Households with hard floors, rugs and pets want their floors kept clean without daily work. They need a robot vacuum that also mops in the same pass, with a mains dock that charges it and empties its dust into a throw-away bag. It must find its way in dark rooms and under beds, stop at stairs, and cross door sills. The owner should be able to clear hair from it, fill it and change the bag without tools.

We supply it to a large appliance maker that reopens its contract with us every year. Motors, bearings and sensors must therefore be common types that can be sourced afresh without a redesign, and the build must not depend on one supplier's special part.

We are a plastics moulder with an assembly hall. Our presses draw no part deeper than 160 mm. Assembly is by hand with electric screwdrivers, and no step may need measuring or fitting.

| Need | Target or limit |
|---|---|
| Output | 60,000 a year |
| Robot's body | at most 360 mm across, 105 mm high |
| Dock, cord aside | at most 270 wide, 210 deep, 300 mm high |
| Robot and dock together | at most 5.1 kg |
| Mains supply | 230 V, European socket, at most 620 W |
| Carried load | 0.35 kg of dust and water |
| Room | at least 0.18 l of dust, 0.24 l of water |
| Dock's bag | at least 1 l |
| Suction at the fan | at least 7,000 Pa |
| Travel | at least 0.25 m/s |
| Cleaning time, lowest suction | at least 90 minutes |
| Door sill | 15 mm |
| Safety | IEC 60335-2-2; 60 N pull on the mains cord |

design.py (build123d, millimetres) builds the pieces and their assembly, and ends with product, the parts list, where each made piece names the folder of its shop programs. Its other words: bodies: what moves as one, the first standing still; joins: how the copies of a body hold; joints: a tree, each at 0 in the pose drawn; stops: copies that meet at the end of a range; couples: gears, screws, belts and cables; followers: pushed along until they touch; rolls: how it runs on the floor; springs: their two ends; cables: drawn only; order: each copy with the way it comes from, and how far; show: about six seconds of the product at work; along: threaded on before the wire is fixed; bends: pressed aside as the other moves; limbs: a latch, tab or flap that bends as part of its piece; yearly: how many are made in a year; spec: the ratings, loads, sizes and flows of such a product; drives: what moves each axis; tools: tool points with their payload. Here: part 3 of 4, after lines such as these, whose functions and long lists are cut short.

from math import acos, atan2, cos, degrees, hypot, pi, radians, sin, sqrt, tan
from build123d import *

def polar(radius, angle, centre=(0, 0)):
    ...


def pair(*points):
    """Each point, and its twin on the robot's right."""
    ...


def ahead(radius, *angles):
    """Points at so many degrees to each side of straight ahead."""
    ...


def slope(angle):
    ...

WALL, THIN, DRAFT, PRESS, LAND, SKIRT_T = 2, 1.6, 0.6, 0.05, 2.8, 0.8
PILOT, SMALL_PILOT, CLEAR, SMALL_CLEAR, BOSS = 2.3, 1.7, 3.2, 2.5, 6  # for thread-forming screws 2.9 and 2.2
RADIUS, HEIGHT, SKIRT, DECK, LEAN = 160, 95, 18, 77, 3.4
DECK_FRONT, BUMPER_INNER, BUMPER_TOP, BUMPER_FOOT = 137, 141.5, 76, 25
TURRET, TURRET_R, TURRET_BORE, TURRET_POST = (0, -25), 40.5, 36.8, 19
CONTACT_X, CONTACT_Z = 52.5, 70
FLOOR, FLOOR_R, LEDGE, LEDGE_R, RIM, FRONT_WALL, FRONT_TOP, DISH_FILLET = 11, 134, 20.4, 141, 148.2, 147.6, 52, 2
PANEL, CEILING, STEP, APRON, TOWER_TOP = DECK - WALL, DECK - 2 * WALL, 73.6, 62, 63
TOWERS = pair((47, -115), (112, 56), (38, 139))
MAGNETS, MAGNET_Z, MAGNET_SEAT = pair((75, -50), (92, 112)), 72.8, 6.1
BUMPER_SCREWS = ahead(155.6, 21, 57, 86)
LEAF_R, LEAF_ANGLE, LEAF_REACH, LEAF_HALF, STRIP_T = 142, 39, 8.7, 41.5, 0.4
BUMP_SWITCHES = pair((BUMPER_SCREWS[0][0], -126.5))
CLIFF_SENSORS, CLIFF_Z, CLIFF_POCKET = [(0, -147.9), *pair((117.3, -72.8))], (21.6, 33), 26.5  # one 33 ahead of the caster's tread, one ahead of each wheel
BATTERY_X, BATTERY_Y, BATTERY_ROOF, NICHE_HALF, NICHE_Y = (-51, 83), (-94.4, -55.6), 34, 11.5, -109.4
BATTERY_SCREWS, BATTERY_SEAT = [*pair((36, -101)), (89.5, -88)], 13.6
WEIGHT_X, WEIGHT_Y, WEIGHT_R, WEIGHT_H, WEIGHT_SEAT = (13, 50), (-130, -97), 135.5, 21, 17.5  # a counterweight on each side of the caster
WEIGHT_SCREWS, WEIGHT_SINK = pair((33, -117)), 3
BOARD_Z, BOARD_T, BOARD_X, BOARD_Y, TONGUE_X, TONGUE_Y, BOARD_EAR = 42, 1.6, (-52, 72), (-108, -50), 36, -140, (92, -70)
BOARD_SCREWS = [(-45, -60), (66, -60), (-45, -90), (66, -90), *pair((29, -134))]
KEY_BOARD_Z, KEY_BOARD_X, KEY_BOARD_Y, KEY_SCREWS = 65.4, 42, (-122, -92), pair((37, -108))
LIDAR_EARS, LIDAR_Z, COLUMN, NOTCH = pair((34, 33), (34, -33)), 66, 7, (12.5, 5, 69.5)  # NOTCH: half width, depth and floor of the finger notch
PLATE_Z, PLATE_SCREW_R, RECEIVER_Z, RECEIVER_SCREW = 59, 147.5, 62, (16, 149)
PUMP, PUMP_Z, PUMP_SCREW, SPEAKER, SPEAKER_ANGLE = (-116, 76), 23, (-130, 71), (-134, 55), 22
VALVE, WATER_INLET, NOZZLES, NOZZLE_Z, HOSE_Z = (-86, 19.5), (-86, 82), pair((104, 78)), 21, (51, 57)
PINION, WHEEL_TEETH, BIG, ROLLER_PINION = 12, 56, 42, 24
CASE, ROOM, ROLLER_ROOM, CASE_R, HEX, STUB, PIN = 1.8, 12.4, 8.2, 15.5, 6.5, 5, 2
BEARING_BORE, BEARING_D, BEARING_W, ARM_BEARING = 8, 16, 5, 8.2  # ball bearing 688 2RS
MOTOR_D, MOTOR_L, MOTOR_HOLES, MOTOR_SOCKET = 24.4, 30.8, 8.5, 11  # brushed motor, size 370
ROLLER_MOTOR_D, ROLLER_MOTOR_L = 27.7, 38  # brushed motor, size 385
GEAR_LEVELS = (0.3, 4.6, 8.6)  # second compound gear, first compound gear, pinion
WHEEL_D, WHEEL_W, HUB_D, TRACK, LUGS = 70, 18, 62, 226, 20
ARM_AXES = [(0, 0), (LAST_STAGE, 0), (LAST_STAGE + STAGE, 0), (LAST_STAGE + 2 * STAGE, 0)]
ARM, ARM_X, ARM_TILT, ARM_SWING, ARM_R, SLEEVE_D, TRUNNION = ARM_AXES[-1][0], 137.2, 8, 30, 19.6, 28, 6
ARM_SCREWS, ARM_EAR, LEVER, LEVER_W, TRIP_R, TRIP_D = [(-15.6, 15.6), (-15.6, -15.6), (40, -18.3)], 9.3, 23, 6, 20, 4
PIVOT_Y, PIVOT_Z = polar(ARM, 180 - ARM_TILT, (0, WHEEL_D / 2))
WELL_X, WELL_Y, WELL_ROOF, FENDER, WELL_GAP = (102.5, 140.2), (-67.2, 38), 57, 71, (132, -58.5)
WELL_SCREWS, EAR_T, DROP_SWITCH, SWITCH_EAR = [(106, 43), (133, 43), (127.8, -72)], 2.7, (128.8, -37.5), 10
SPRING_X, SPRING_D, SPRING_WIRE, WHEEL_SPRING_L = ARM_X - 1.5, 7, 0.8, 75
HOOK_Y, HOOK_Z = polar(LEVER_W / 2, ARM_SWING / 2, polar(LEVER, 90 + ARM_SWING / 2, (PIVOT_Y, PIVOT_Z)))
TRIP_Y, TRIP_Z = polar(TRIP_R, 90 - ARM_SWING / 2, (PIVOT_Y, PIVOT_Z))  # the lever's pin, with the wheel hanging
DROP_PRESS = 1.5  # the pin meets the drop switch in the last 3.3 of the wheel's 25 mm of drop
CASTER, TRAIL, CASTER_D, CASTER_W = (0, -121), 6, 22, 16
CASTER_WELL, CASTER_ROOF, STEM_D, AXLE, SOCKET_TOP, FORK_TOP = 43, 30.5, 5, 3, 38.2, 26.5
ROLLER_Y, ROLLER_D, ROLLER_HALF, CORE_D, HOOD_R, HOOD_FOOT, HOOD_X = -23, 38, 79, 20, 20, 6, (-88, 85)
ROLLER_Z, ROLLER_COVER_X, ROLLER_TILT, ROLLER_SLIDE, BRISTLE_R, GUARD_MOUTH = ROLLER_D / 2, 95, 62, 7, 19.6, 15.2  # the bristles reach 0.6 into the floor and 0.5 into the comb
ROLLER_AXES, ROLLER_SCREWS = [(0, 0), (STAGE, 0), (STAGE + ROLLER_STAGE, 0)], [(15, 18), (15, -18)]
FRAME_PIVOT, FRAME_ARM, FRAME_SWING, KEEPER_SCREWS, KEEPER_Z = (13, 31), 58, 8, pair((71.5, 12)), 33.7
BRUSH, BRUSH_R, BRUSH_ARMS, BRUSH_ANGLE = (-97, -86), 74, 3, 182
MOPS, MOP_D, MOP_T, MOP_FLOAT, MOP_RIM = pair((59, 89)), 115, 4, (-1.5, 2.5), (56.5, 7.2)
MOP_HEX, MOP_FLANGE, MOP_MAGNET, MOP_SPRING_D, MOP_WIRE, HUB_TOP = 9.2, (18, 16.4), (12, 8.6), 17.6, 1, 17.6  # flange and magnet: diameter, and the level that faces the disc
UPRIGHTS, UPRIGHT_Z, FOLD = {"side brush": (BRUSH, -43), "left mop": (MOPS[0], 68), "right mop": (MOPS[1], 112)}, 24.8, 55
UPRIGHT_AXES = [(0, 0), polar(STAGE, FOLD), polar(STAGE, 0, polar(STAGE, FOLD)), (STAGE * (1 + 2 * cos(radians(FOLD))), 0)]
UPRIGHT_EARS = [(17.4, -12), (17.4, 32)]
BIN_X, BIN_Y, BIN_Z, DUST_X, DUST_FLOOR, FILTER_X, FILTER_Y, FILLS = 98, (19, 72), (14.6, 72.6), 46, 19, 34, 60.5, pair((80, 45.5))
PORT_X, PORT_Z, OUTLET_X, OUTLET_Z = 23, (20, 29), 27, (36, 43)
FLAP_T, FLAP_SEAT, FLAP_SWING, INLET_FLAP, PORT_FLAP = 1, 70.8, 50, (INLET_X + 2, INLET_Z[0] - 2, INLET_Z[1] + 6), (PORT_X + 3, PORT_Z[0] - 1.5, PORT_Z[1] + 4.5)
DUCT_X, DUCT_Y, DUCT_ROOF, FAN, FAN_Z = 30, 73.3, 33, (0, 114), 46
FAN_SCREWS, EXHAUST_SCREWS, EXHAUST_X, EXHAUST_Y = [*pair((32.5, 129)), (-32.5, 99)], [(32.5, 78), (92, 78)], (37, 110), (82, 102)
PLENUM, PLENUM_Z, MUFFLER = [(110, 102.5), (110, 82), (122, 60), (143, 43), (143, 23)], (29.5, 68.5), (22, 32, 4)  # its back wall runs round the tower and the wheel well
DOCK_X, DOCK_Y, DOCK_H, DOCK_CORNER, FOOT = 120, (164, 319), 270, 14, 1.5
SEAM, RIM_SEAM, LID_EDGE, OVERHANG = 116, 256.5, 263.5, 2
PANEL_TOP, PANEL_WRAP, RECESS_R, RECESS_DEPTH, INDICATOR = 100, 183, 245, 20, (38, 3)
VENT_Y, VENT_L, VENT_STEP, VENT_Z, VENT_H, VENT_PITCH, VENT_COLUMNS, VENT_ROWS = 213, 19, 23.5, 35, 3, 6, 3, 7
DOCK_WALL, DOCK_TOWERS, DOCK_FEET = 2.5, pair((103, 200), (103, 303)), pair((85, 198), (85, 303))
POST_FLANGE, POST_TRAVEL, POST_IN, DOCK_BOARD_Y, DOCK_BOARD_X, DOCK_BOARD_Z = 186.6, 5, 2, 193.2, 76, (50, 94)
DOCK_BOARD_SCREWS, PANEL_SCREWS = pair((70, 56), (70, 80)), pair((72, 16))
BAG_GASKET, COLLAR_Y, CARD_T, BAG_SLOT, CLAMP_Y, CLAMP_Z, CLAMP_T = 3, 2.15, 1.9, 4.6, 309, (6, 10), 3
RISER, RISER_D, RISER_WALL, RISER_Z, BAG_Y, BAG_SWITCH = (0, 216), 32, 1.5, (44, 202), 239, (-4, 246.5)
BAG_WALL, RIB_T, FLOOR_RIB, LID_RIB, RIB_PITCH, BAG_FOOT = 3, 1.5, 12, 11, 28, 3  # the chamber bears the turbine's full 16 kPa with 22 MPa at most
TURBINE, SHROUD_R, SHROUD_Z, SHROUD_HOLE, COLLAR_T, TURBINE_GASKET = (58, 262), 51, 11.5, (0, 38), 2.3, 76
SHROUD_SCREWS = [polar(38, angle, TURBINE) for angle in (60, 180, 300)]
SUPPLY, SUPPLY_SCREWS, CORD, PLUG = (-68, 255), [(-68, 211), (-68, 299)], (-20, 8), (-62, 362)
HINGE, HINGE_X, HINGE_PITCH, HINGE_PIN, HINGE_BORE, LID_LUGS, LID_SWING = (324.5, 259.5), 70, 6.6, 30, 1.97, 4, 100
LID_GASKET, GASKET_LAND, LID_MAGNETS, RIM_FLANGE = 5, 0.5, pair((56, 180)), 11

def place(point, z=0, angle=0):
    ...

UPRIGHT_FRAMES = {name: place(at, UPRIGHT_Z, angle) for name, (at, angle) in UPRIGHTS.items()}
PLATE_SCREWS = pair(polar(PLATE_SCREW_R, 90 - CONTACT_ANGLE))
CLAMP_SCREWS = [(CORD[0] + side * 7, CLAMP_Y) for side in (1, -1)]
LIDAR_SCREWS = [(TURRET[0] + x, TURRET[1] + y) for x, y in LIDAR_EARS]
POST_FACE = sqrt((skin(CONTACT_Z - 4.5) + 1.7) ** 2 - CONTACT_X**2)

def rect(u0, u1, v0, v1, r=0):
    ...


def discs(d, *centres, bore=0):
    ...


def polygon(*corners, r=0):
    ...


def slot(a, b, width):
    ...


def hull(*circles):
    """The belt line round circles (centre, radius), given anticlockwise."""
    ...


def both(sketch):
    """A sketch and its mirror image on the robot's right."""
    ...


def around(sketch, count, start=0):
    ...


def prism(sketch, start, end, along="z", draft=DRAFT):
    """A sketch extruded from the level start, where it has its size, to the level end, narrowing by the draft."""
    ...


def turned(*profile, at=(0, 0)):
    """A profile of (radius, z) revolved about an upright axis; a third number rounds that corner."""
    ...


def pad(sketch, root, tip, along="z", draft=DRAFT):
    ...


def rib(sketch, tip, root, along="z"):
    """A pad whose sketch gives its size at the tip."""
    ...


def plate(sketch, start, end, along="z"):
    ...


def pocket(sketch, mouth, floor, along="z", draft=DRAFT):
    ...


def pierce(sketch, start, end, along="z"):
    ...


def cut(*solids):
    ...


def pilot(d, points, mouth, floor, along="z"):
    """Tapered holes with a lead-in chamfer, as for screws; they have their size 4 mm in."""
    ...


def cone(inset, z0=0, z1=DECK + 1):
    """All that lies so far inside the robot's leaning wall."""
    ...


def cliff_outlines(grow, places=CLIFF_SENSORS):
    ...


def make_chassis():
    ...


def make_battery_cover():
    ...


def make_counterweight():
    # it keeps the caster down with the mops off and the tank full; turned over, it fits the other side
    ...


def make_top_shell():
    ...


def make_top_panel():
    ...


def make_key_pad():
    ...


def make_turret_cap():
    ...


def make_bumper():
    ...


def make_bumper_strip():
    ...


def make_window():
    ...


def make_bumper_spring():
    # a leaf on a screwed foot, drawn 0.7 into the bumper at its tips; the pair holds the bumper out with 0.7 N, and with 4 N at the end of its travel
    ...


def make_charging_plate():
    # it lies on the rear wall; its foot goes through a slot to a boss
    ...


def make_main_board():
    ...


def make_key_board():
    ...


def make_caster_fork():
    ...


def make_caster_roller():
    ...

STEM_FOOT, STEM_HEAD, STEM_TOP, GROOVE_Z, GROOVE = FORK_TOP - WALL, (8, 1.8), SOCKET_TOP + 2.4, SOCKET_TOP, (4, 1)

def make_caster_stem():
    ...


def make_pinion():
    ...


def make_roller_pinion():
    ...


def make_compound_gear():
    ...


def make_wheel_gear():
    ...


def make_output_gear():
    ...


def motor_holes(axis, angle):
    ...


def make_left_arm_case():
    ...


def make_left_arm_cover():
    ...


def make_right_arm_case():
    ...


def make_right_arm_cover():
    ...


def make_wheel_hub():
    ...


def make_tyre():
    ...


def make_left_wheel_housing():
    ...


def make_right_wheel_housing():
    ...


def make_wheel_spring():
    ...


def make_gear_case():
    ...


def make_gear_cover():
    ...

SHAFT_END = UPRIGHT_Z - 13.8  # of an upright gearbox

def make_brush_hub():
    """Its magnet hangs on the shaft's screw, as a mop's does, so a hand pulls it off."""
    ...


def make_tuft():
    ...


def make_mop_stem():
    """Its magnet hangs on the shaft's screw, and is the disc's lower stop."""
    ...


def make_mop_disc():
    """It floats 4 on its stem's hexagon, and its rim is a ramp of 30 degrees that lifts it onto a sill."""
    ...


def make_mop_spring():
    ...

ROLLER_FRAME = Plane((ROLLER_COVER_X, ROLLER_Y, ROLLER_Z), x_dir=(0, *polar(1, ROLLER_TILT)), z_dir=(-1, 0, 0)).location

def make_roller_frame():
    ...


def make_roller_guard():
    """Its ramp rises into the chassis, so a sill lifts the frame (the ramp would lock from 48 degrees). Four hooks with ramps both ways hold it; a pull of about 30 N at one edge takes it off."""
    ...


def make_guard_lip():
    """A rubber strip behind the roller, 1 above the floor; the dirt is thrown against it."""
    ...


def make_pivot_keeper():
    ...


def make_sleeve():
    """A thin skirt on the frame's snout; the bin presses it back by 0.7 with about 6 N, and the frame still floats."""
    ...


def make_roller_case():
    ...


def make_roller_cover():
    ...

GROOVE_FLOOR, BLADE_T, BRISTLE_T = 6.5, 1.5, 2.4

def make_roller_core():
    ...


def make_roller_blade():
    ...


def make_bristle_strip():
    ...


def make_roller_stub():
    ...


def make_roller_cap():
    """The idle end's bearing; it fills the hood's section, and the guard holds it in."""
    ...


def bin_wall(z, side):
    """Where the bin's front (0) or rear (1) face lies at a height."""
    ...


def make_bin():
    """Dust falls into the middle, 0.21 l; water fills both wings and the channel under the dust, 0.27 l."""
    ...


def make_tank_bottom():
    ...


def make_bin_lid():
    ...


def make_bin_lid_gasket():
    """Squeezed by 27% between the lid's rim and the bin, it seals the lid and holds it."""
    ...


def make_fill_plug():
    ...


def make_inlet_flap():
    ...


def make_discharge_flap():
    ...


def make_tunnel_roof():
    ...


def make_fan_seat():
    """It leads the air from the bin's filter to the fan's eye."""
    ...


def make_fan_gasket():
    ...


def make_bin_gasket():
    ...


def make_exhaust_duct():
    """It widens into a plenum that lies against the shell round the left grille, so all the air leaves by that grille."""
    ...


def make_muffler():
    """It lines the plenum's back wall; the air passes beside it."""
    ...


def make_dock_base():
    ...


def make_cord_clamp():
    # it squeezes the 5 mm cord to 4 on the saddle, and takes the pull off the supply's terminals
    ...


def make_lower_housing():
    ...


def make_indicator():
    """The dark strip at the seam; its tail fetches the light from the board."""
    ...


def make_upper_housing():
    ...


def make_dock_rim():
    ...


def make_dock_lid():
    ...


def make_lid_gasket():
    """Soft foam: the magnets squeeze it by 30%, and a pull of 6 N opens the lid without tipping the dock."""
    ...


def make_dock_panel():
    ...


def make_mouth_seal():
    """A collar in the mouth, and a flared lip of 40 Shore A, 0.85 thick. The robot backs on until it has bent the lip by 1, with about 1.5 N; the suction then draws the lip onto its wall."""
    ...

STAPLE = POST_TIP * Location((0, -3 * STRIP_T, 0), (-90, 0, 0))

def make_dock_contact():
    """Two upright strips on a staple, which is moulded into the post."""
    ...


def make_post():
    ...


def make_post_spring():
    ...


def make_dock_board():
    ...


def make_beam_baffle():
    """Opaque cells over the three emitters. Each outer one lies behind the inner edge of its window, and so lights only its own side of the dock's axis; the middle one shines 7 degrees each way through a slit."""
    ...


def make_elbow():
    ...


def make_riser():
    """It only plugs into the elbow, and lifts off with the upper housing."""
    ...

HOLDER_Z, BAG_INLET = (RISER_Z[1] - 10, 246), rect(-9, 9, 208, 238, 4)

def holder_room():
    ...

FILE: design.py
def make_bag_holder():
    """It caps the riser, and turns the air into the bag, whose collar slides down between its rails."""
    low, top = HOLDER_Z
    with BuildPart() as holder:
        pad(discs(RISER_D + 4.6, RISER), low, top)
        pad(rect(-11.2, 11.2, RISER[1] + 10, BAG_Y - 1), 206, 240)
        pad(rect(-27, 27, BAG_Y - 2.2, BAG_Y + BAG_SLOT + 2.2), low, top - 1)
        pocket(rect(-24.6, 24.6, BAG_Y, BAG_Y + BAG_SLOT), top - 1, low + WALL)
        pocket(rect(-20.5, 20.5, BAG_Y + 1, BAG_Y + 8), top - 1, low + WALL)
        pocket(rect(-12, 12, BAG_Y, BAG_Y + 8), top - 1, low)  # for the collar's tongue
        pilot(RISER_D + 0.2, [RISER], low, RISER_Z[1])
        cut(holder_room())
        pocket(BAG_INLET, BAG_Y + 1, RISER[1] + 8, "y")
        # a ledge and two low edges that the gasket lies against
        rib(rect(-16.6, 16.6, BAG_Y - 0.5, BAG_Y + 1.2), 202.8, low)
        rib(both(rect(15.4, 16.6, BAG_Y - 0.5, BAG_Y + 1.2)), 212, low)
    return holder.part


def make_bag_gasket():
    # soft foam round the holder's outlet; the rails keep the bag's collar on it, squeezed by 25 to 35%
    with BuildPart() as gasket:
        plate(rect(-15, 15, 203, 243, 6) - BAG_INLET, 0, BAG_GASKET)
    return gasket.part


def shroud_room():
    return prism(discs(2 * (SHROUD_R - WALL)), SEAM - DOCK_WALL, SHROUD_Z + WALL)


def make_shroud():
    """It carries the turbine, and sends its exhaust to the vents."""
    floor = SHROUD_Z + WALL
    screws = [(x - TURBINE[0], y - TURBINE[1]) for x, y in SHROUD_SCREWS]
    with BuildPart() as shroud:
        pad(discs(2 * SHROUD_R), SEAM - DOCK_WALL, SHROUD_Z)
        cut(shroud_room())
        pad(discs(37.6, bore=34), floor, floor + 9)
        pierce(rect(-28, 14, VENT_Z - 3, VENT_Z + 39, 4), 35, 60, "x")
        pierce(discs(CLEAR, *screws), SHROUD_Z, floor)
        pierce(discs(9, SHROUD_HOLE), -35, -60, "x")  # for the turbine's leads
    return shroud.part


TURBINE_Z = (SHROUD_Z + WALL + 4, SEAM - DOCK_WALL - 4)


def make_turbine_mount():
    with BuildPart() as mount:
        add(turned((5, 0), (17.3, 0), (17.3, 10), (11.65, 10), (11.65, 4), (5, 4)))
    return mount.part


def make_turbine_collar():
    """Stretched over the turbine's head, it centres it in the shroud."""
    with BuildPart() as collar:
        edge = TURBINE_GASKET / 2 + 0.3  # a low ring round the gasket
        add(turned((25, 0), (42.9, 0), (42.9, -8), (48, -8), (48, COLLAR_T), (edge + 1.5, COLLAR_T), (edge + 1.5, COLLAR_T + 1), (edge, COLLAR_T + 1), (edge, COLLAR_T), (25, COLLAR_T)))
    return collar.part


def make_turbine_gasket():
    """It reaches through the deck, and the chamber's floor squeezes it by 30%."""
    with BuildPart() as gasket:
        plate(discs(TURBINE_GASKET, bore=50), 0, 6)
    return gasket.part


def make_exhaust_filter():
    with BuildPart() as foam:
        plate(rect(VENT_Y - 4, VENT_Y + VENT_COLUMNS * VENT_STEP, VENT_Z - 6, VENT_Z + VENT_ROWS * VENT_PITCH, 2), 0, 5)
    return foam.part


def make_turbine_filter():
    with BuildPart() as foam:
        plate(discs(66), 0, 5)
    return foam.part


# ---------------------------------------------------------------- bought parts

def screw(d, length, head, high, point):
    with BuildPart() as body:
        add(turned((0, -length), (0.1 * d if point > 1 else 0.38 * d, -length), (d / 2, point - length), (d / 2, 0), (head / 2, 0), (head / 2, 0.57 * high), (0.33 * head, high), (0, high)))
        pierce(rect(-0.26 * head, 0.26 * head, -0.3, 0.3) + rect(-0.3, 0.3, -0.26 * head, 0.26 * head), 0.4 * high, high)
    return body.part


def dowel(d, length):
    with BuildPart() as pin:
        plate(discs(d), 0, length)
        chamfer(pin.edges().filter_by(GeomType.CIRCLE), 0.2)
    return pin.part


def make_outer_ring():
    with BuildPart() as ring:
        plate(discs(BEARING_D, bore=10.7), 0, BEARING_W)
        chamfer(ring.edges().filter_by(GeomType.CIRCLE).group_by(SortBy.RADIUS)[-1], 0.3)
    return ring.part


def make_inner_ring():
    with BuildPart() as ring:
        plate(discs(10.6, bore=BEARING_BORE), 0, BEARING_W)
    return ring.part


def o_ring(inner, cord):
    with BuildPart() as ring:
        Torus((inner + cord) / 2, cord / 2)
    return ring.part


def make_foot():
    with BuildPart() as foot:
        add(turned((0, 0), (6, 0), (5, -FOOT), (0, -FOOT)))
    return foot.part


def motor_can(d, length, boss, shaft, encoder=False):
    """Its face lies on z = 0 and its shaft points down."""
    with BuildPart() as can:
        plate(discs(d), 0, length - 1.5)
        fillet(can.edges().group_by(Axis.Z)[0], 0.8)
        plate(discs(d - 1), length - 1.5, length)
        plate(discs(boss), -1.7, 0)
        if encoder:  # Hall board with its socket
            plate(discs(d - 2), length, length + 1.2)
            plate(rect(7.2, 10, -4, 4) + rect(-9, -7.2, -2, 2), length + 1.2, length + 4.5)
        else:
            plate(rect(-MOTOR_SOCKET, -4, -3, 3), length, length + 2.6)  # socket
        pierce(discs(2.5, *motor_holes((0, 0), 90)), 0, 4)
        pierce(discs(shaft + 0.06), -2, length + 2)
    return can.part


def motor_shaft(d, out, length, encoder=False):
    with BuildPart() as rotor:
        plate(discs(d), -out, length + (4.5 if encoder else 0))
        if encoder:  # eight-pole magnet disc
            plate(discs(13), length + 2, length + 4.5)
    return rotor.part


def make_lidar_base():
    with BuildPart() as base:
        plate(hull(((0, 0), 38), ((-50, 0), 13)), LIDAR_Z - 9, LIDAR_Z - WALL)
        plate(discs(76) + [slot(ear, (0.7 * ear[0], 0.7 * ear[1]), 8) for ear in LIDAR_EARS], LIDAR_Z - WALL, LIDAR_Z)
        plate(discs(24, (-50, 0)), LIDAR_Z - 17, LIDAR_Z - 9)  # belt motor
        plate(discs(12, (-50, 0)), LIDAR_Z - WALL, LIDAR_Z + 1)  # its pulley
        plate(rect(-5, 5, -34, -29), LIDAR_Z - 12, LIDAR_Z - 9)  # socket
        pierce(discs(CLEAR, *LIDAR_EARS), LIDAR_Z - 3, LIDAR_Z)
        pierce(discs(30.1), LIDAR_Z - 6, LIDAR_Z)
    return base.part


def make_lidar_head():
    with BuildPart() as head:
        add(turned((0, LIDAR_Z - 6), (15, LIDAR_Z - 6), (15, LIDAR_Z + 0.5), (33, LIDAR_Z + 0.5), (33, HEIGHT - 5.5), (31.5, HEIGHT - 4), (0, HEIGHT - 4)))
        pierce(discs(7, (24, 83)) + discs(9, (-4, 83)), -40, -18, "y")  # laser and lens
    return head.part


def make_fan():
    ears = [(x - FAN[0], y - FAN[1]) for x, y in FAN_SCREWS]
    with BuildPart() as fan:
        plate(discs(60), 0, 18)
        fillet(fan.edges().group_by(Axis.Z)[-1], 5)
        plate(rect(EXHAUST_Y[0] - FAN[1] + 2.3, EXHAUST_Y[1] - FAN[1] - 2.3, 2.1, 16.9, 1.5), 0, EXHAUST_X[0] + 4, "x")
        plate(Sketch() + [slot(ear, (0.7 * ear[0], 0.7 * ear[1]), 7) for ear in ears], 0, WALL)
        plate(discs(30), 18, 24)
        plate(rect(12, 22, -5, 5), 18, 22)  # socket
        pierce(discs(CLEAR, *ears), 0, WALL)
        pierce(discs(54), 1.5, 15)
        pierce(discs(30), 0, 2)
        pierce(rect(EXHAUST_Y[0] - FAN[1] + 3.5, EXHAUST_Y[1] - FAN[1] - 3.5, 3.3, 15), 0, EXHAUST_X[0] + 4, "x")
        pierce(discs(3.06), 15, 23)
    return fan.part


def impeller(d, eye, blades, plate_z, tip_z, shaft, end):
    with BuildPart() as wheel:
        plate(discs(d), plate_z, plate_z + (1 if tip_z > plate_z else -1))
        plate(around(slot(polar(eye / 2, 0), polar(d / 2 - 1, 35), 1), blades), plate_z, tip_z)
        plate(discs(shaft), plate_z, end)
    return wheel.part


def make_turbine():
    low, top = TURBINE_Z
    with BuildPart() as turbine:
        add(turned((0, low), (12, low), (12, low + 9), (27, low + 12), (31, low + 18), (31, top - 38), (44, top - 32), (44, top), (0, top)))
        plate(rect(-37, -30, -8, 8), low + 16, low + 30)  # terminals and thermal cut-out
        pierce(discs(82), top - 16, top - 1.5)
        pierce(discs(36), top - 2, top)
        pierce(around(discs(9, (36.5, 0)), 8), top - 40, top - 15)  # diffuser
        pierce(discs(8.06), low + 4, top - 15)
    return turbine.part


def make_battery():
    """Four 18650 cells, two by two, in a wrap with their protection board."""
    with BuildPart() as pack:
        plate(rect(BATTERY_Y[0] + 0.7, BATTERY_Y[1] - 0.7, FLOOR + WALL, BATTERY_ROOF - 0.1, 8), BATTERY_X[0] + 1.4, BATTERY_X[1] - 1.4, "x")
    return pack.part


def boxed(outline, low, high, ear, ear_z):
    """A small unit with one ear for its screw."""
    with BuildPart() as unit:
        plate(outline, low, high)
        plate(slot(ear, tuple(outline.face().center())[:2], 6.5), ear_z, ear_z + THIN)
        pierce(discs(CLEAR, ear), ear_z, ear_z + THIN)
    return unit.part


def make_cliff_sensor():
    with BuildPart() as sensor:
        plate(cliff_outlines(0, [(0, 0)]), *CLIFF_Z)
    return sensor.part


def make_bumper_switch():
    with BuildPart() as switch:
        add(boxed(rect(-6.5, 6.5, -11, -4), -6.5, 0, (0, 0), -THIN))
        pierce(discs(2.5, (0, -4)), -11, -4.5, "y")
    return switch.part


def make_bumper_plunger():
    with BuildPart() as plunger:
        plate(discs(2.4, (0, -4)), -9, -16.2, "y")
    return plunger.part


DROP_KEY_Z, DROP_KEY_TIP = TRIP_Z - WELL_ROOF - THIN, TRIP_Y + TRIP_D / 2 - DROP_PRESS - DROP_SWITCH[1]


def make_drop_switch():
    with BuildPart() as switch:
        add(boxed(rect(-3, 3, -6, 6), 0, 6 + THIN, (0, SWITCH_EAR), 6))
        pierce(discs(2.1, (0, DROP_KEY_Z)), -6, 1, "y")
    return switch.part


def make_drop_plunger():
    with BuildPart() as plunger:
        plate(discs(2, (0, DROP_KEY_Z)), DROP_KEY_TIP, -1.5, "y")
    return plunger.part


def make_bag_switch():
    with BuildPart() as switch:
        add(boxed(rect(-3, 3, -6, 7), 0, 6 + THIN, (0, -SWITCH_EAR), 6))
        pierce(discs(2.1), 0, 6)
    return switch.part


def make_bag_plunger():
    with BuildPart() as plunger:
        plate(discs(2), -2 * DOCK_WALL - BAG_FOOT, 4)
    return plunger.part


def make_receiver():
    with BuildPart() as receiver:
        add(boxed(rect(-10, 10, 147, 153.5), RECEIVER_Z - 5, RECEIVER_Z + 4, RECEIVER_SCREW, RECEIVER_Z + 4 - THIN))
        add(prism(rect(-7.7, 7.7, RECEIVER_Z - 3.7, RECEIVER_Z + 3.7, 2), 150, 170, "y", 0) & cone(0.2))
    return receiver.part


def make_pump():
    """The motor hangs under a head with one inlet and two outlets."""
    x, y = NOZZLES[1]
    with BuildPart() as pump:
        add(boxed(discs(17, PUMP), PUMP_Z, 48, PUMP_SCREW, PUMP_Z + 8))
        plate(rect(PUMP[0] - 9, x + 3, PUMP[1] - 8, PUMP[1] + 8, 3), 48, 61)
        plate(discs(2.4, (PUMP[1], HOSE_Z[0]), (y, HOSE_Z[1])), x, x + 7, "x")  # hose barbs
        plate(discs(2.4, (x, y)), 44, 48)
        plate(rect(PUMP[0] - 7, PUMP[0] - 1, PUMP[1] - 6, PUMP[1] - 2), 61, 63)  # socket
    return pump.part


def make_water_inlet():
    """An elbow whose face meets the tank's valve."""
    x, z = VALVE
    with BuildPart() as inlet:
        plate(rect(x - 5, x + 5, BIN_Y[1] + 1, BIN_Y[1] + 6.5, 1), FLOOR + WALL, z + 3)
        plate(slot(WATER_INLET, (x, BIN_Y[1] + 5), 6.5), 19, 19 + THIN)
        plate(discs(6, VALVE), BIN_Y[1] + 0.15, BIN_Y[1] + 1, "y")
        plate(discs(2.4, (x, PUMP[1])), z + 3, z + 7)  # hose barb
        pierce(discs(CLEAR, WATER_INLET), 19, 19 + THIN)
    return inlet.part

def make_valve():
    """A barb holds it in the tank's wall, and its head presses on the inlet."""
    with BuildPart() as valve:
        add(turned((0, -4), (2.6, -4), (3.6, -1.7), (3.15, -1.7), (3.15, 0), (3.7, 0), (2.6, 0.7), (0, 0.7)).moved(Location((VALVE[0], BIN_Y[1], VALVE[1]), (-90, 0, 0))))
    return valve.part


def make_speaker():
    with BuildPart() as speaker:
        add(boxed(rect(-9.4, -3.4, -10, 10, 2), 0, 28, (0, 0), 0))
        pierce(discs(15, (0, 15)), -9.4, -8.4, "x")
    return speaker.part


def make_filter():
    """Pleated paper in a frame; the clean air gathers behind the pleats."""
    rear, low, top = bin_wall(BIN_Z[1], 1) - 1.3, DUCT_ROOF, BIN_Z[1] - 4.2
    with BuildPart() as cassette:
        add(prism(rect(-FILTER_X + 0.1, FILTER_X - 0.1, FILTER_Y + 0.1, rear - 0.05), top, low))
        pierce(rect(-FILTER_X + 3, FILTER_X - 3, low + 2, top - 2), rear - 3.5, rear, "y")
        pierce(Sketch() + [polygon((x - 1.5, 60), (x + 1.5, 60), (x, 65)) for x in range(-28, 29, 4)], low + 2, top - 2)
    return cassette.part


def make_mop_pad():
    """Its spring presses it on the floor with 2.8 N."""
    with BuildPart() as cloth:
        plate(discs(MOP_D), 0, MOP_T - 0.5)
        fillet(cloth.edges().filter_by(GeomType.CIRCLE), 1.2)
    return cloth.part


def make_hook_disc():
    with BuildPart() as tape:
        plate(discs(MOP_D - 36), MOP_T - 0.5, MOP_T)
    return tape.part


def make_bag():
    """Its card collar runs down to a folded foot, which leads it past the gasket, and presses the bag switch while the lid keeps the collar down."""
    low, top, foot, y = SEAM + DOCK_WALL + FLOOR_RIB, HOLDER_Z[1] + 4, SEAM + DOCK_WALL + BAG_FOOT, BAG_Y + COLLAR_Y
    with BuildPart() as bag:
        plate(rect(-104, 104, y + 6.4, DOCK_Y[1] - 13), low, top)
        fillet(bag.edges(), 10)
        plate(rect(-23.6, 23.6, HOLDER_Z[0] + WALL, DOCK_H - DOCK_WALL - LID_RIB - 0.5, 2) + rect(-10, 10, foot + CARD_T, HOLDER_Z[0] + 4), y, y + CARD_T, "y")
        plate(discs(2 * CARD_T, (y + CARD_T, foot + CARD_T)) + rect(y + CARD_T, y + 11, foot, foot + CARD_T), -10, 10, "x")
        plate(rect(-16, 16, 203, 240, 6), y + 1, y + 7.4, "y")
        cut(Solid.make_box(188, DOCK_Y[1] - y - 23.4, top - low - 12).moved(Pos(-94, y + 8.4, low + 6)))
        pierce(BAG_INLET, y - 1, y + 9.4, "y")
    return bag.part


def make_supply():
    with BuildPart() as unit:
        plate(slot(*SUPPLY_SCREWS, 10) - discs(CLEAR, *SUPPLY_SCREWS), SHROUD_Z, SHROUD_Z + WALL)
        plate(rect(SUPPLY[0] - 25, SUPPLY[0] + 25, SUPPLY[1] - 38, SUPPLY[1] + 38, 3), SHROUD_Z, SHROUD_Z + 30)
        plate(Sketch() + [rect(SUPPLY[0] + 25, SUPPLY[0] + 31, SUPPLY[1] + y - 7, SUPPLY[1] + y + 7) for y in (-26, 4, 26)], SHROUD_Z + 10, SHROUD_Z + 22)  # sockets: board, mains, turbine
    return unit.part


def make_grommet():
    y = DOCK_Y[1]
    with BuildPart() as grommet:
        plate(discs(10.5, CORD), y - 2.7, y + 0.1, "y")
        plate(discs(13, CORD) & rect(-60, 0, FOOT + DOCK_WALL, 30), y - 5, y - 2.7, "y")
        pad(discs(13, CORD), y + 0.1, y + 14, "y", 8)
        pierce(discs(5, CORD), y - 5, y + 14, "y")
    return grommet.part


def make_plug():
    """A flat-sided European plug, CEE 7/17."""
    with BuildPart() as plug:
        plate(polygon((0, -5), (16, -8), (24, -18), (42, -18), (42, 18), (24, 18), (16, 8), (0, 5), r=2), 0, 14)
        plate(discs(4.8, (-9.5, 7), (9.5, 7)), 42, 61, "x")
    return plug.part


# ---------------------------------------------------------------- where everything sits

FLIP, SIDES = Rot(180, 0, 0), {"left": 1, "right": -1}
ARMS = [Plane((side * ARM_X, 0, WHEEL_D / 2), x_dir=(0, *polar(1, 180 - ARM_TILT)), z_dir=(-side, 0, 0)).location for side in SIDES.values()]
TRIO = list(UPRIGHT_FRAMES.values())
ARM_EARS = [[(x, side * y) for x, y in ARM_SCREWS] for side in SIDES.values()]
OUTPUT_TURNS = [BRUSH_ANGLE - UPRIGHTS["side brush"][1], 0, 0]
ROLLER = ROLLER_FRAME * Pos(0, 0, ROLLER_COVER_X)
FLAPS = [Location((0, bin_wall(BIN_Z[1], 0) + 1.3 + BIN_Z[1] * slope(DRAFT), 0), (DRAFT, 0, 0)) * Plane.XZ.offset(-FLAP_T).location, Plane.XZ.offset(-FLAP_SEAT - FLAP_T).location]
POSTS = [Location((CONTACT_X, POST_FACE, CONTACT_Z)), Location((-CONTACT_X, POST_FACE, CONTACT_Z), (0, 180, 0))]
DOCK_DECK, WELL_TOP = SEAM - DOCK_WALL, WELL_ROOF + THIN


def train(axes, counts, turn=0):
    """The turn at which each gear's teeth mesh, from the output back to the motor; counts: (driven, driving) of each stage."""
    turns = [turn]
    for (a, b), (driven, driving) in zip(zip(axes, axes[1:]), counts):
        way = degrees(atan2(b[1] - a[1], b[0] - a[0]))
        turns.append(way + 180 - 180 / driving - (turns[-1] - way) * driven / driving)
    return turns


def three_stages(frame, axes, last, turn=0):
    """The places of second gear, first gear and pinion."""
    turns = train(axes, [(last, PINION), (BIG, PINION), (BIG, PINION)], turn)
    return [frame * place(axis, z, angle) for axis, z, angle in zip(axes[1:], GEAR_LEVELS, turns[1:])]


def facing(y):
    """A flat piece, drawn as seen from the front, with its back at y."""
    return Plane.XZ.offset(-y).location


def sideways(x, y=0, z=0):
    return Pos(x, y, z) * Plane.YZ.location


def radial(point, z):
    """With its +y pointing away from the robot's centre."""
    return place(point, z, degrees(atan2(point[1], point[0])) - 90)


def in_groove(angle, thickness):
    return ROLLER * Rot(0, 0, angle) * Plane((0, -thickness / 2, 0), x_dir=(0, 0, 1), z_dir=(0, 1, 0)).location


def down(points, z, frame=Location()):
    return [frame * place(point, z) for point in points]


def up(points, z, frame=Location()):
    return [frame * place(point, z) * FLIP for point in points]


def forward(points, y):
    return [Location((x, y, z), (-90, 0, 0)) for x, z in points]


STAGES = [three_stages(arm, ARM_AXES, WHEEL_TEETH) for arm in ARMS] + [three_stages(frame, UPRIGHT_AXES, BIG, turn) for frame, turn in zip(TRIO, OUTPUT_TURNS)]
ROLLER_TURNS = train(ROLLER_AXES, [(BIG, PINION), (BIG, ROLLER_PINION)])
MOTORS = [arm * place(ARM_AXES[3], ROOM + CASE) for arm in ARMS] + [frame * place(UPRIGHT_AXES[3], ROOM + CASE, -FOLD) for frame in TRIO] + [ROLLER_FRAME * place(ROLLER_AXES[2], ROLLER_ROOM + CASE)]
BEARINGS = [arm * Pos(0, 0, ARM_BEARING) for arm in ARMS] + [frame * Pos(0, 0, -BEARING_W - 0.2) for frame in TRIO] + [ROLLER_FRAME * Pos(0, 0, ROLLER_ROOM + 0.2)]
WHEELS = [arm * Pos(0, 0, ARM_X - TRACK / 2) for arm in ARMS]
MOP_PLACES = [place(at, 0, angle) for at, angle in list(UPRIGHTS.values())[1:]]
LINING = Vector(PLENUM[1]) - Vector(PLENUM[2])
MUFFLER_PLACE = Plane(Vector(PLENUM[2]) + LINING / 2 + Vector(0, 0, sum(PLENUM_Z) / 2), x_dir=LINING, z_dir=LINING.cross(Vector(0, 0, 1))).offset(THIN).location
BAG_GASKET_PLACE = Location((0, BAG_Y + (HOLDER_Z[1] - 1) * slope(DRAFT), 0), (DRAFT, 0, 0)) * Plane.XZ.offset(-BAG_GASKET).location
SWITCHES = [*(place(at, WELL_TOP) for at in pair(DROP_SWITCH)), place(BAG_SWITCH, DOCK_DECK) * FLIP]
DRIVE_NAMES = ["left wheel", "right wheel", *UPRIGHTS, "roller"]

SCREWS = {
    "Screw": {
        "towers": up(TOWERS, TOWER_TOP - WALL), "housings": down(pair(*WELL_SCREWS), PIVOT_Z + EAR_T), "keepers": down(KEEPER_SCREWS, KEEPER_Z + 1),
        **{name: down([(0, 0)], 1, wheel) for name, wheel in zip(DRIVE_NAMES, WHEELS)},
        **{name + " case": down(UPRIGHT_EARS, CASE, frame) for name, frame in UPRIGHT_FRAMES.items()},
        "side brush": up([BRUSH], SHAFT_END), "left mop": up(MOPS[:1], SHAFT_END), "right mop": up(MOPS[1:], SHAFT_END),
        "pump": down([PUMP_SCREW], PUMP_Z + 8 + THIN), "speaker": down([SPEAKER], 32 + THIN), "exhaust": down(EXHAUST_SCREWS[1:], FAN_Z + WALL),
        "lidar": down(LIDAR_SCREWS, LIDAR_Z + THIN), "plates": up(PLATE_SCREWS, PLATE_Z - STRIP_T), "leaves": up(ahead(LEAF_R, LEAF_ANGLE), APRON - STRIP_T), "bump": down(BUMP_SWITCHES, APRON),
        "battery": up(BATTERY_SCREWS, BATTERY_SEAT), "dock board": forward(DOCK_BOARD_SCREWS, DOCK_BOARD_Y + BOARD_T), "panel": forward(PANEL_SCREWS, PANEL_WRAP + 5.2),
        "shroud": down(SHROUD_SCREWS, SHROUD_Z + WALL), "supply": down(SUPPLY_SCREWS, SHROUD_Z + WALL), "clamp": down(CLAMP_SCREWS, CLAMP_Z[1] + CLAMP_T)},
    "Short screw": {
        "board": down(BOARD_SCREWS, BOARD_Z + BOARD_T), "keys": up(KEY_SCREWS, KEY_BOARD_Z), "receiver": up([RECEIVER_SCREW], RECEIVER_Z + 4 - THIN), "inlet": down([WATER_INLET], 19 + THIN),
        "drop": [switch * Pos(0, SWITCH_EAR, 6 + THIN) for switch in SWITCHES[:2]], "bag": [SWITCHES[2] * Pos(0, -SWITCH_EAR, 6 + THIN)]},
    "Long screw": {"fan": down(FAN_SCREWS + EXHAUST_SCREWS[:1], FAN_Z + WALL), "weights": down(WEIGHT_SCREWS, WEIGHT_SEAT + WEIGHT_H - WEIGHT_SINK)},
    "Dock screw": {"dock": up(DOCK_TOWERS, DOCK_DECK - WALL)},
    "Small screw": {**{side + " arm": down(ears, ARM_EAR, arm) for side, ears, arm in zip(SIDES, ARM_EARS, ARMS)}, "strip": up(BUMPER_SCREWS, BUMPER_FOOT - 3)},
    "Roller screw": {"roller case": up(ROLLER_SCREWS, -CASE, ROLLER_FRAME)},
    "Motor screw": {name + " motor": up(motor_holes((0, 0), 90), -CASE, motor) for name, motor in zip(DRIVE_NAMES, MOTORS)},  # they come with a locking patch
}


def screws_of(kind, shape):
    return [where * shape for group in SCREWS[kind].values() for where in group]


def screws(*groups):
    """The names of the screws of these groups."""
    numbered = [(kind, group) for kind, kinds in SCREWS.items() for group, places in kinds.items() for _ in places]
    return [f"{kind}-{[k for k, _ in numbered[:n + 1]].count(kind)}" for n, (kind, group) in enumerate(numbered) if group in groups]


def copies(name, *numbers):
    return [f"{name}-{n}" for n in numbers]


def one(*names, n=1):
    return [f"{name}-{n}" for name in names]


def at(shape, places):
    return [where * shape for where in places]


if __name__ == "__main__":
    assembly = Compound(children=[
        Location() * make_chassis(),  # Chassis-1
        Location() * make_top_shell(),  # Top shell-1
        Location() * make_top_panel(),  # Top panel-1
        Location() * make_key_pad(),  # Key pad-1
        place(TURRET) * make_turret_cap(),  # Turret cap-1
        Location() * make_bumper(),  # Bumper-1
        Location() * make_bumper_strip(),  # Bumper strip-1
        Location() * make_window(),  # Window-1
        Location() * make_battery_cover(),  # Battery cover-1
        *at(make_counterweight(), [Location((0, 0, WEIGHT_SEAT + WEIGHT_H / 2), (0, turn, 0)) for turn in (0, 180)]),  # Counterweight
        *at(make_bumper_spring(), [radial(point, APRON) for point in ahead(LEAF_R, LEAF_ANGLE)]),  # Bumper spring
        *at(make_charging_plate(), [radial(point, PLATE_Z) for point in PLATE_SCREWS]),  # Charging plate
        Pos(0, 0, BOARD_Z) * make_main_board(),  # Main board-1
        Pos(0, 0, KEY_BOARD_Z) * make_key_board(),  # Key board-1
        place(CASTER) * make_caster_fork(),  # Caster fork-1
        place(CASTER) * make_caster_stem(),  # Caster stem-1
        sideways(0, CASTER[1] + TRAIL, CASTER_D / 2) * make_caster_roller(),  # Caster roller-1
        sideways(-11, CASTER[1] + TRAIL, CASTER_D / 2) * dowel(AXLE, 22),  # Caster axle-1
        place(CASTER, GROOVE_Z + GROOVE[1] / 2) * o_ring(4, 0.8),  # Stem ring-1
        ARMS[0] * make_left_arm_case(),  # Left arm case-1
        ARMS[0] * make_left_arm_cover(),  # Left arm cover-1
        ARMS[1] * make_right_arm_case(),  # Right arm case-1
        ARMS[1] * make_right_arm_cover(),  # Right arm cover-1
        Location() * make_left_wheel_housing(),  # Left wheel housing-1
        Location() * make_right_wheel_housing(),  # Right wheel housing-1
        *at(make_wheel_spring(), [Location((side * SPRING_X, HOOK_Y, HOOK_Z), (-90, 0, 0)) for side in SIDES.values()]),  # Wheel spring
        *at(make_wheel_gear(), [arm * Pos(0, 0, 0.5) for arm in ARMS]),  # Wheel gear
        *at(make_wheel_hub(), WHEELS),  # Wheel hub
        *at(make_tyre(), WHEELS),  # Tyre
        *at(make_compound_gear(), [*(gear for stage in STAGES for gear in stage[:2]), ROLLER_FRAME * place(ROLLER_AXES[1], 7.8, ROLLER_TURNS[1]) * FLIP]),  # Compound gear
        *at(make_pinion(), [stage[2] for stage in STAGES]),  # Pinion
        ROLLER_FRAME * place(ROLLER_AXES[2], 0.3, ROLLER_TURNS[2]) * make_roller_pinion(),  # Roller pinion-1
        *at(make_output_gear(), [*(frame * place((0, 0), 4.5, turn) * FLIP for frame, turn in zip(TRIO, OUTPUT_TURNS)), ROLLER_FRAME * Pos(0, 0, 3.7)]),  # Output gear
        *at(dowel(PIN, 16), [frame * place(axis, -CASE) for frame, axes in zip(ARMS + TRIO, [ARM_AXES] * 2 + [UPRIGHT_AXES] * 3) for axis in axes[1:3]]),  # Gear pin
        *at(make_outer_ring(), BEARINGS),  # Bearing outer ring
        *at(make_inner_ring(), BEARINGS),  # Bearing inner ring
        *at(motor_can(MOTOR_D, MOTOR_L, 6.4, 2, True), MOTORS[:2]),  # Wheel motor
        *at(motor_shaft(2, 6, MOTOR_L, True), MOTORS[:2]),  # Wheel motor shaft
        *at(motor_can(MOTOR_D, MOTOR_L, 6.4, 2), MOTORS[2:5]),  # Upright motor
        *at(motor_shaft(2, 6, MOTOR_L), MOTORS[2:5]),  # Upright motor shaft
        MOTORS[5] * motor_can(ROLLER_MOTOR_D, ROLLER_MOTOR_L, 10, 2.3),  # Roller motor-1
        MOTORS[5] * motor_shaft(2.3, 9.6, ROLLER_MOTOR_L),  # Roller motor shaft-1
        *at(make_gear_case(), TRIO),  # Gear case
        *at(make_gear_cover(), TRIO),  # Gear cover
        place(BRUSH, 0, BRUSH_ANGLE) * make_brush_hub(),  # Brush hub-1
        *at(make_tuft(), [place(BRUSH, 0, BRUSH_ANGLE + 360 * k / BRUSH_ARMS) for k in range(BRUSH_ARMS)]),  # Tuft
        *at(make_mop_stem(), MOP_PLACES),  # Mop stem
        *at(dowel(MOP_MAGNET[0], 2), down([*MOPS, BRUSH], MOP_MAGNET[1] - 2)),  # Mop magnet
        *at(make_mop_spring(), down(MOPS, MOP_T + THIN)),  # Mop spring
        *at(make_mop_disc(), MOP_PLACES),  # Mop disc
        *at(make_hook_disc(), MOP_PLACES),  # Hook disc
        *at(make_mop_pad(), MOP_PLACES),  # Mop pad
        *at(dowel(6, 2), down(MAGNETS, MAGNET_Z - 2) + down(MAGNETS, MAGNET_Z) + down(LID_MAGNETS, LID_EDGE - 2) + down(LID_MAGNETS, LID_EDGE)),  # Magnet
        Location() * make_roller_frame(),  # Roller frame-1
        Location() * make_roller_guard(),  # Roller guard-1
        Pos(0, 0, HOOD_FOOT - WALL - 3) * make_guard_lip(),  # Guard lip-1
        Location() * make_roller_cap(),  # Roller cap-1
        Location() * make_sleeve(),  # Sleeve-1
        *at(make_pivot_keeper(), [Location((*point, KEEPER_Z + 0.5), (0, turn, 0)) for point, turn in zip(KEEPER_SCREWS, (0, 180))]),  # Pivot keeper
        ROLLER_FRAME * make_roller_case(),  # Roller case-1
        ROLLER_FRAME * make_roller_cover(),  # Roller cover-1
        ROLLER_FRAME * place(ROLLER_AXES[1], -CASE - 0.3) * dowel(PIN, 12),  # Roller pin-1
        ROLLER * make_roller_core(),  # Roller core-1
        ROLLER * Pos(0, 0, ROLLER_HALF) * make_roller_stub(),  # Roller stub-1
        *at(make_roller_blade(), [in_groove(120 * k, BLADE_T) for k in range(3)]),  # Roller blade
        *at(make_bristle_strip(), [in_groove(60 + 120 * k, BRISTLE_T) for k in range(3)]),  # Bristle strip
        Location() * make_bin(),  # Bin-1
        Location() * make_tank_bottom(),  # Tank bottom-1
        Location() * make_bin_lid(),  # Bin lid-1
        Pos(0, 0, BIN_Z[1]) * make_bin_lid_gasket(),  # Bin lid gasket-1
        *at(make_fill_plug(), down(FILLS, BIN_Z[1])),  # Fill plug
        FLAPS[0] * make_inlet_flap(),  # Inlet flap-1
        FLAPS[1] * make_discharge_flap(),  # Discharge flap-1
        Location() * make_filter(),  # Filter-1
        Location() * make_valve(),  # Tank valve-1
        Location() * make_tunnel_roof(),  # Tunnel roof-1
        Location() * make_fan_seat(),  # Fan seat-1
        facing(DUCT_Y) * make_bin_gasket(),  # Bin gasket-1
        place(FAN, OUTLET_Z[1] + THIN) * make_fan_gasket(),  # Fan gasket-1
        place(FAN, FAN_Z) * make_fan(),  # Fan-1
        place(FAN, FAN_Z) * impeller(50, 26, 9, 14, 3, 3, 22),  # Fan impeller-1
        Location() * make_exhaust_duct(),  # Exhaust duct-1
        MUFFLER_PLACE * make_muffler(),  # Muffler-1
        place(TURRET) * make_lidar_base(),  # Lidar-1
        place(TURRET) * make_lidar_head(),  # Lidar head-1
        Location() * make_battery(),  # Battery-1
        Location() * make_pump(),  # Pump-1
        Location() * make_water_inlet(),  # Water inlet-1
        place(SPEAKER, 32, -SPEAKER_ANGLE) * make_speaker(),  # Speaker-1
        Location() * make_receiver(),  # Homing receiver-1
        *at(make_cliff_sensor(), down(CLIFF_SENSORS, 0)),  # Cliff sensor
        *at(make_bumper_switch(), down(BUMP_SWITCHES, APRON)),  # Bumper switch
        *at(make_bumper_plunger(), down(BUMP_SWITCHES, APRON)),  # Bumper plunger
        *at(make_drop_switch(), SWITCHES[:2]),  # Drop switch
        *at(make_drop_plunger(), SWITCHES[:2]),  # Drop plunger
        Location() * make_dock_base(),  # Dock base-1
        Location() * make_lower_housing(),  # Lower housing-1
        Location() * make_upper_housing(),  # Upper housing-1
        Location() * make_dock_rim(),  # Dock rim-1
        Location() * make_dock_lid(),  # Dock lid-1
        Pos(0, 0, DOCK_H - DOCK_WALL - GASKET_LAND - LID_GASKET) * make_lid_gasket(),  # Lid gasket-1
        *at(dowel(PIN, HINGE_PIN), [sideways(side * HINGE_X - HINGE_PIN / 2, *HINGE) for side in SIDES.values()]),  # Hinge pin
        Location() * make_dock_panel(),  # Dock panel-1
        Location() * make_indicator(),  # Indicator strip-1
        Location() * make_mouth_seal(),  # Mouth seal-1
        *at(make_post(), POSTS),  # Post
        *at(make_dock_contact(), [post * STAPLE for post in POSTS]),  # Dock contact
        *at(make_post_spring(), forward(pair((CONTACT_X, CONTACT_Z)), POST_FACE + 5)),  # Post spring
        facing(DOCK_BOARD_Y + BOARD_T) * make_dock_board(),  # Dock board-1
        Location() * make_beam_baffle(),  # Beam baffle-1
        Location() * make_elbow(),  # Elbow-1
        place(RISER, RISER_Z[0]) * make_riser(),  # Riser-1
        Location() * make_bag_holder(),  # Bag holder-1
        BAG_GASKET_PLACE * make_bag_gasket(),  # Bag gasket-1
        Location() * make_bag(),  # Bag-1
        SWITCHES[2] * make_bag_switch(),  # Bag switch-1
        SWITCHES[2] * make_bag_plunger(),  # Bag plunger-1
        place(TURBINE) * make_shroud(),  # Shroud-1
        place(TURBINE, SHROUD_Z + WALL) * make_turbine_mount(),  # Turbine mount-1
        place(TURBINE, TURBINE_Z[1]) * make_turbine_collar(),  # Turbine collar-1
        place(TURBINE, TURBINE_Z[1] + COLLAR_T) * make_turbine_gasket(),  # Turbine gasket-1
        place(TURBINE) * make_turbine(),  # Turbine-1
        place(TURBINE) * impeller(78, 34, 9, TURBINE_Z[1] - 15, TURBINE_Z[1] - 3, 8, TURBINE_Z[0] + 5),  # Turbine impeller-1
        place(TURBINE, SEAM + DOCK_WALL) * make_turbine_filter(),  # Turbine filter-1
        Location((DOCK_X - DOCK_WALL + FOOT * slope(DRAFT), 0, 0), (0, -DRAFT, 0)) * sideways(-5) * make_exhaust_filter(),  # Exhaust filter-1
        Location() * make_supply(),  # Supply-1
        Location() * make_cord_clamp(),  # Cord clamp-1
        Location() * make_grommet(),  # Grommet-1
        place(PLUG, 0, 180) * make_plug(),  # Plug-1
        *at(make_foot(), down(DOCK_FEET, FOOT)),  # Foot
        *screws_of("Screw", screw(2.9, 9.5, 5.5, 2.4, 2.3)),  # Screw
        *screws_of("Short screw", screw(2.9, 8, 5.5, 2.4, 2.3)),  # Short screw
        *screws_of("Long screw", screw(2.9, 22, 5.5, 2.4, 2.3)),  # Long screw
        *screws_of("Dock screw", screw(2.9, 13, 5.5, 2.4, 2.3)),  # Dock screw
        *screws_of("Small screw", screw(2.2, 9.5, 4.2, 1.8, 1.8)),  # Small screw
        *screws_of("Roller screw", screw(2.2, 19, 4.2, 1.8, 1.8)),  # Roller screw
        *screws_of("Motor screw", screw(2.5, 5, 5, 2.1, 0.3)),  # Motor screw
    ])


# ---------------------------------------------------------------- the product

WHITE, GREY, DARK, BLACK, IVORY = "#f4f4f4 plastic", "#c9cbd0 plastic", "#3a3c40 plastic", "#0c0c0e plastic", "#eee8d8 plastic"
MADE = {
    ("ABS", WHITE): ["Chassis", "Top shell", "Top panel", "Bumper", "Battery cover", "Left wheel housing", "Right wheel housing", "Upper housing", "Dock rim", "Dock lid"],
    ("PC-ABS", WHITE): ["Turret cap"],
    ("ABS V0", WHITE): ["Lower housing", "Dock base"],
    ("ABS", GREY): ["Bumper strip", "Left arm case", "Right arm case", "Wheel hub", "Mop disc", "Roller frame", "Roller guard", "Roller case"],
    ("ABS", DARK): ["Tunnel roof", "Fan seat", "Exhaust duct", "Elbow", "Bag holder", "Riser", "Bin lid"],
    ("ABS", BLACK): ["Beam baffle"],
    ("ABS", "#9a9b9e plastic"): ["Post"],
    ("ABS", "#b8262a plastic"): ["Roller core"],
    ("ABS", "clear"): ["Bin", "Tank bottom"],
    ("PC", BLACK): ["Window", "Dock panel"],
    ("PC", DARK): ["Indicator strip"],
    ("PP V0", DARK): ["Shroud"],
    ("acetal (POM)", IVORY): ["Pinion", "Roller pinion", "Compound gear", "Roller stub"],
    ("acetal (POM)", BLACK): ["Caster fork", "Left arm cover", "Right arm cover", "Gear case", "Gear cover", "Roller cover"],
    ("PA6-GF30", IVORY): ["Wheel gear", "Output gear"],
    ("PA6", IVORY): ["Roller cap", "Mop stem", "Cord clamp"],
    ("PA6", BLACK): ["Caster roller", "Brush hub"],
    ("TPE", "black rubber"): ["Tyre"],
    ("silicone", WHITE): ["Key pad"],
    ("silicone", "grey rubber"): ["Fill plug"],
    ("rubber EPDM", "black rubber"): ["Sleeve", "Mouth seal", "Roller blade", "Guard lip", "Inlet flap", "Discharge flap", "Turbine mount", "Turbine collar"],
    ("foam", "dark grey foam"): ["Bin gasket", "Bin lid gasket", "Fan gasket", "Lid gasket", "Turbine gasket", "Bag gasket", "Muffler", "Exhaust filter", "Turbine filter"],
    ("stainless spring steel 301", "stainless steel"): ["Bumper spring"],
    ("stainless steel 304", "stainless steel"): ["Wheel spring", "Post spring", "Mop spring"],
    ("galvanised steel DX51D", "zinc steel"): ["Pivot keeper"],
    ("cold-heading steel C10C", "zinc steel"): ["Caster stem"],
    ("sintered steel", "black paint"): ["Counterweight"],
    ("phosphor bronze", "nickel"): ["Charging plate", "Dock contact"],
    ("FR4", "green"): ["Main board", "Key board", "Dock board"],
}
STANDARD = {"Screw": "TAPPING 2.9x9.5", "Short screw": "TAPPING 2.9x8", "Long screw": "TAPPING 2.9x22", "Dock screw": "TAPPING 2.9x13", "Small screw": "TAPPING 2.2x9.5", "Roller screw": "TAPPING 2.2x19",
            "Motor screw": "ISO7045 M2.5x5", "Stem ring": "ORING 4x0.8", "Magnet": "MAGNET 6x2", "Mop magnet": "MAGNET 12x2",
            "Bearing outer ring": "BEARING 688", "Bearing inner ring": "BEARING 688", "Foot": "FOOT 12x1.5"}
UNITS = {  # what it is sold as: its pieces, each with material, finish and grams
    "brushed DC motor 370, 12 V 4600 rpm 3.5 mN m, with knurled shaft and Hall encoder": {"Wheel motor": ("steel", "zinc steel", 54), "Wheel motor shaft": ("steel", "blackened steel", 3)},
    "brushed DC motor 370, 12 V 7000 rpm 3.5 mN m, with knurled shaft": {"Upright motor": ("steel", "zinc steel", 50), "Upright motor shaft": ("steel", "steel", 1)},
    "brushed DC motor 385, 14.4 V 15 W 7300 rpm 12 mN m, with knurled shaft": {"Roller motor": ("steel", "zinc steel", 78), "Roller motor shaft": ("steel", "steel", 1.6)},
    "brushless fan motor 14.4 V 50 W 8000 Pa with driver": {"Fan": ("PC", BLACK, 110), "Fan impeller": ("PC", GREY, 30)},
    "360 degree lidar module 5 V 2 W with belt motor": {"Lidar": ("ABS", DARK, 100), "Lidar head": ("PC", BLACK, 50)},
    "vacuum motor 230 V 600 W 16 kPa with thermal cut-out": {"Turbine": ("steel", "zinc steel", 640), "Turbine impeller": ("aluminium", "aluminium", 50)},
    "plunger microswitch 30 V 0.1 A, side acting": {"Bumper switch": ("PA6", BLACK, 1.5), "Bumper plunger": ("acetal (POM)", IVORY, 0.1)},

    "plunger microswitch 30 V 0.1 A, end acting, normally closed": {"Drop switch": ("PA6", BLACK, 1.5), "Drop plunger": ("acetal (POM)", IVORY, 0.1)},
    "long plunger microswitch 30 V 0.1 A": {"Bag switch": ("PA6", BLACK, 1.5), "Bag plunger": ("acetal (POM)", IVORY, 0.1)},
    "microfibre mop pad 115 with self-adhesive hook disc": {"Mop pad": ("fabric", "grey fabric", 12), "Hook disc": ("PA6", WHITE, 2)},
    "lithium-ion battery pack 14.4 V 2.6 Ah, 4 x 18650, with protection board and thermistor": {"Battery": ("PVC", "#2458c8 plastic", 205)},
    "twin peristaltic water pump 5 V 1 W": {"Pump": ("PP", BLACK, 42)},
    "water inlet elbow with hose barb": {"Water inlet": ("PP", WHITE, 2)},
    "silicone slit valve 6 mm, opened by suction": {"Tank valve": ("silicone", "grey rubber", 0.5)},
    "boxed speaker 8 ohm 1 W": {"Speaker": ("ABS", BLACK, 12)},
    "infrared homing receiver 3.3 V": {"Homing receiver": ("PC", BLACK, 3)},
    "infrared cliff sensor 3.3 V": {"Cliff sensor": ("PC", DARK, 3)},
    "pleated air filter cassette 68 x 35 with mesh": {"Filter": ("paper", WHITE, 12)},
    "gear shaft 2 x 16, knurled at one end": {"Gear pin": ("steel", "steel", 0.4)},
    "gear shaft 2 x 12, knurled at one end": {"Roller pin": ("steel", "steel", 0.3)},
    "axle 3 x 22, knurled at one end": {"Caster axle": ("stainless steel 304", "stainless steel", 1.2)},
    "hinge pin 2 x 30, knurled at one end": {"Hinge pin": ("steel", "zinc steel", 0.7)},
    "nylon bristle tuft": {"Tuft": ("PA6", BLACK, 0.6)},
    "nylon bristle strip 156": {"Bristle strip": ("PA6", BLACK, 3)},
    "nonwoven dust bag 1.2 l with card collar": {"Bag": ("felt", "white fabric", 35)},
    "power supply 230 V to 20 V 1.2 A, double insulated, with 4 A fuse and motor relay": {"Supply": ("PC V0", BLACK, 135)},
    "cord grommet with strain relief 5 mm": {"Grommet": ("rubber EPDM", "white rubber", 3)},
    "mains plug CEE 7/17 250 V with 1.2 m cord": {"Plug": ("PVC", WHITE, 110)},
}

pieces = {name: {"folder": name.lower().replace(" ", "_"), "material": material, "finish": finish} for (material, finish), names in MADE.items() for name in names}
pieces |= {name: {"bought": standard} for name, standard in STANDARD.items()}
pieces |= {name: {"bought": unit, "material": material, "finish": finish, "grams": grams} for unit, parts in UNITS.items() for name, (material, finish, grams) in parts.items()}
for name in ("Wheel motor", "Upright motor", "Roller motor"):
    pieces[name]["threads"] = [{"male": False, "d": 2.5, "pitch": 0.45, "from": [x, y, 0], "to": [x, y, 4]} for x, y in motor_holes((0, 0), 90)]
for name in ("Bumper spring", "Tuft", "Bristle strip"):
    pieces[name]["flexible"] = True

X, Y, Z, MINUS_X, MINUS_Y, MINUS_Z = [1, 0, 0], [0, 1, 0], [0, 0, 1], [-1, 0, 0], [0, -1, 0], [0, 0, -1]
point = lambda where, *local: list((where * Pos(*local or (0, 0, 0))).position)
put = lambda names, way=Z, travel=60: {"put": names, "from": way, "travel": travel}
first = lambda *names: {"put": list(names)}
group = lambda name, *steps: {"group": name, "steps": list(steps)}
joined = lambda how, host, *names: [[name, host, how] for name in names]

bodies = {
    "chassis": [],
    "bumper": one("Bumper", "Bumper strip", "Window") + screws("strip"),
    "top panel": ["Top panel-1", *copies("Magnet", 5, 6, 7, 8)],
    "bin": one("Bin", "Tank bottom", "Bin lid", "Bin lid gasket", "Inlet flap", "Discharge flap", "Filter", "Tank valve") + copies("Fill plug", 1, 2),
    "caster": one("Caster fork", "Caster stem", "Caster axle", "Stem ring"),
    "caster roller": ["Caster roller-1"],
    "roller frame": one("Roller frame", "Roller guard", "Guard lip", "Roller cap", "Sleeve", "Roller case", "Roller cover", "Roller pin", "Roller motor") + ["Bearing outer ring-6"] + screws("roller case", "roller motor"),
    "roller": one("Roller core", "Roller stub") + copies("Roller blade", 1, 2, 3) + copies("Bristle strip", 1, 2, 3) + ["Output gear-4", "Bearing inner ring-6"],
    "roller gear": ["Compound gear-11"],
    "roller motor": one("Roller motor shaft", "Roller pinion"),
    "side brush": ["Brush hub-1", "Mop magnet-3", *copies("Tuft", 1, 2, 3), "Output gear-1", "Bearing inner ring-3"] + screws("side brush"),
    "lidar": ["Lidar head-1"],
    "fan": ["Fan impeller-1"],
    "dock": one("Dock base", "Lower housing", "Upper housing", "Dock rim", "Dock panel", "Indicator strip", "Mouth seal", "Dock board", "Beam baffle", "Elbow", "Riser", "Bag holder", "Bag gasket", "Bag switch", "Shroud",
                "Turbine mount", "Turbine collar", "Turbine gasket", "Turbine", "Turbine filter", "Exhaust filter", "Supply", "Cord clamp", "Grommet", "Plug")
    + copies("Hinge pin", 1, 2) + copies("Magnet", 9, 10) + copies("Post spring", 1, 2) + copies("Foot", 1, 2, 3, 4) + screws("dock", "dock board", "panel", "bag", "shroud", "supply", "clamp"),
    "dock lid": one("Dock lid", "Lid gasket") + copies("Magnet", 11, 12),
    "bag": ["Bag-1"],
    "bag key": ["Bag plunger-1"],
    "turbine": ["Turbine impeller-1"],
}


def joint(name, kind, on, where, axis, **more):
    return {"name": name, "type": kind, "on": on, "moves": name, "at": list(where), "axis": axis, **more}
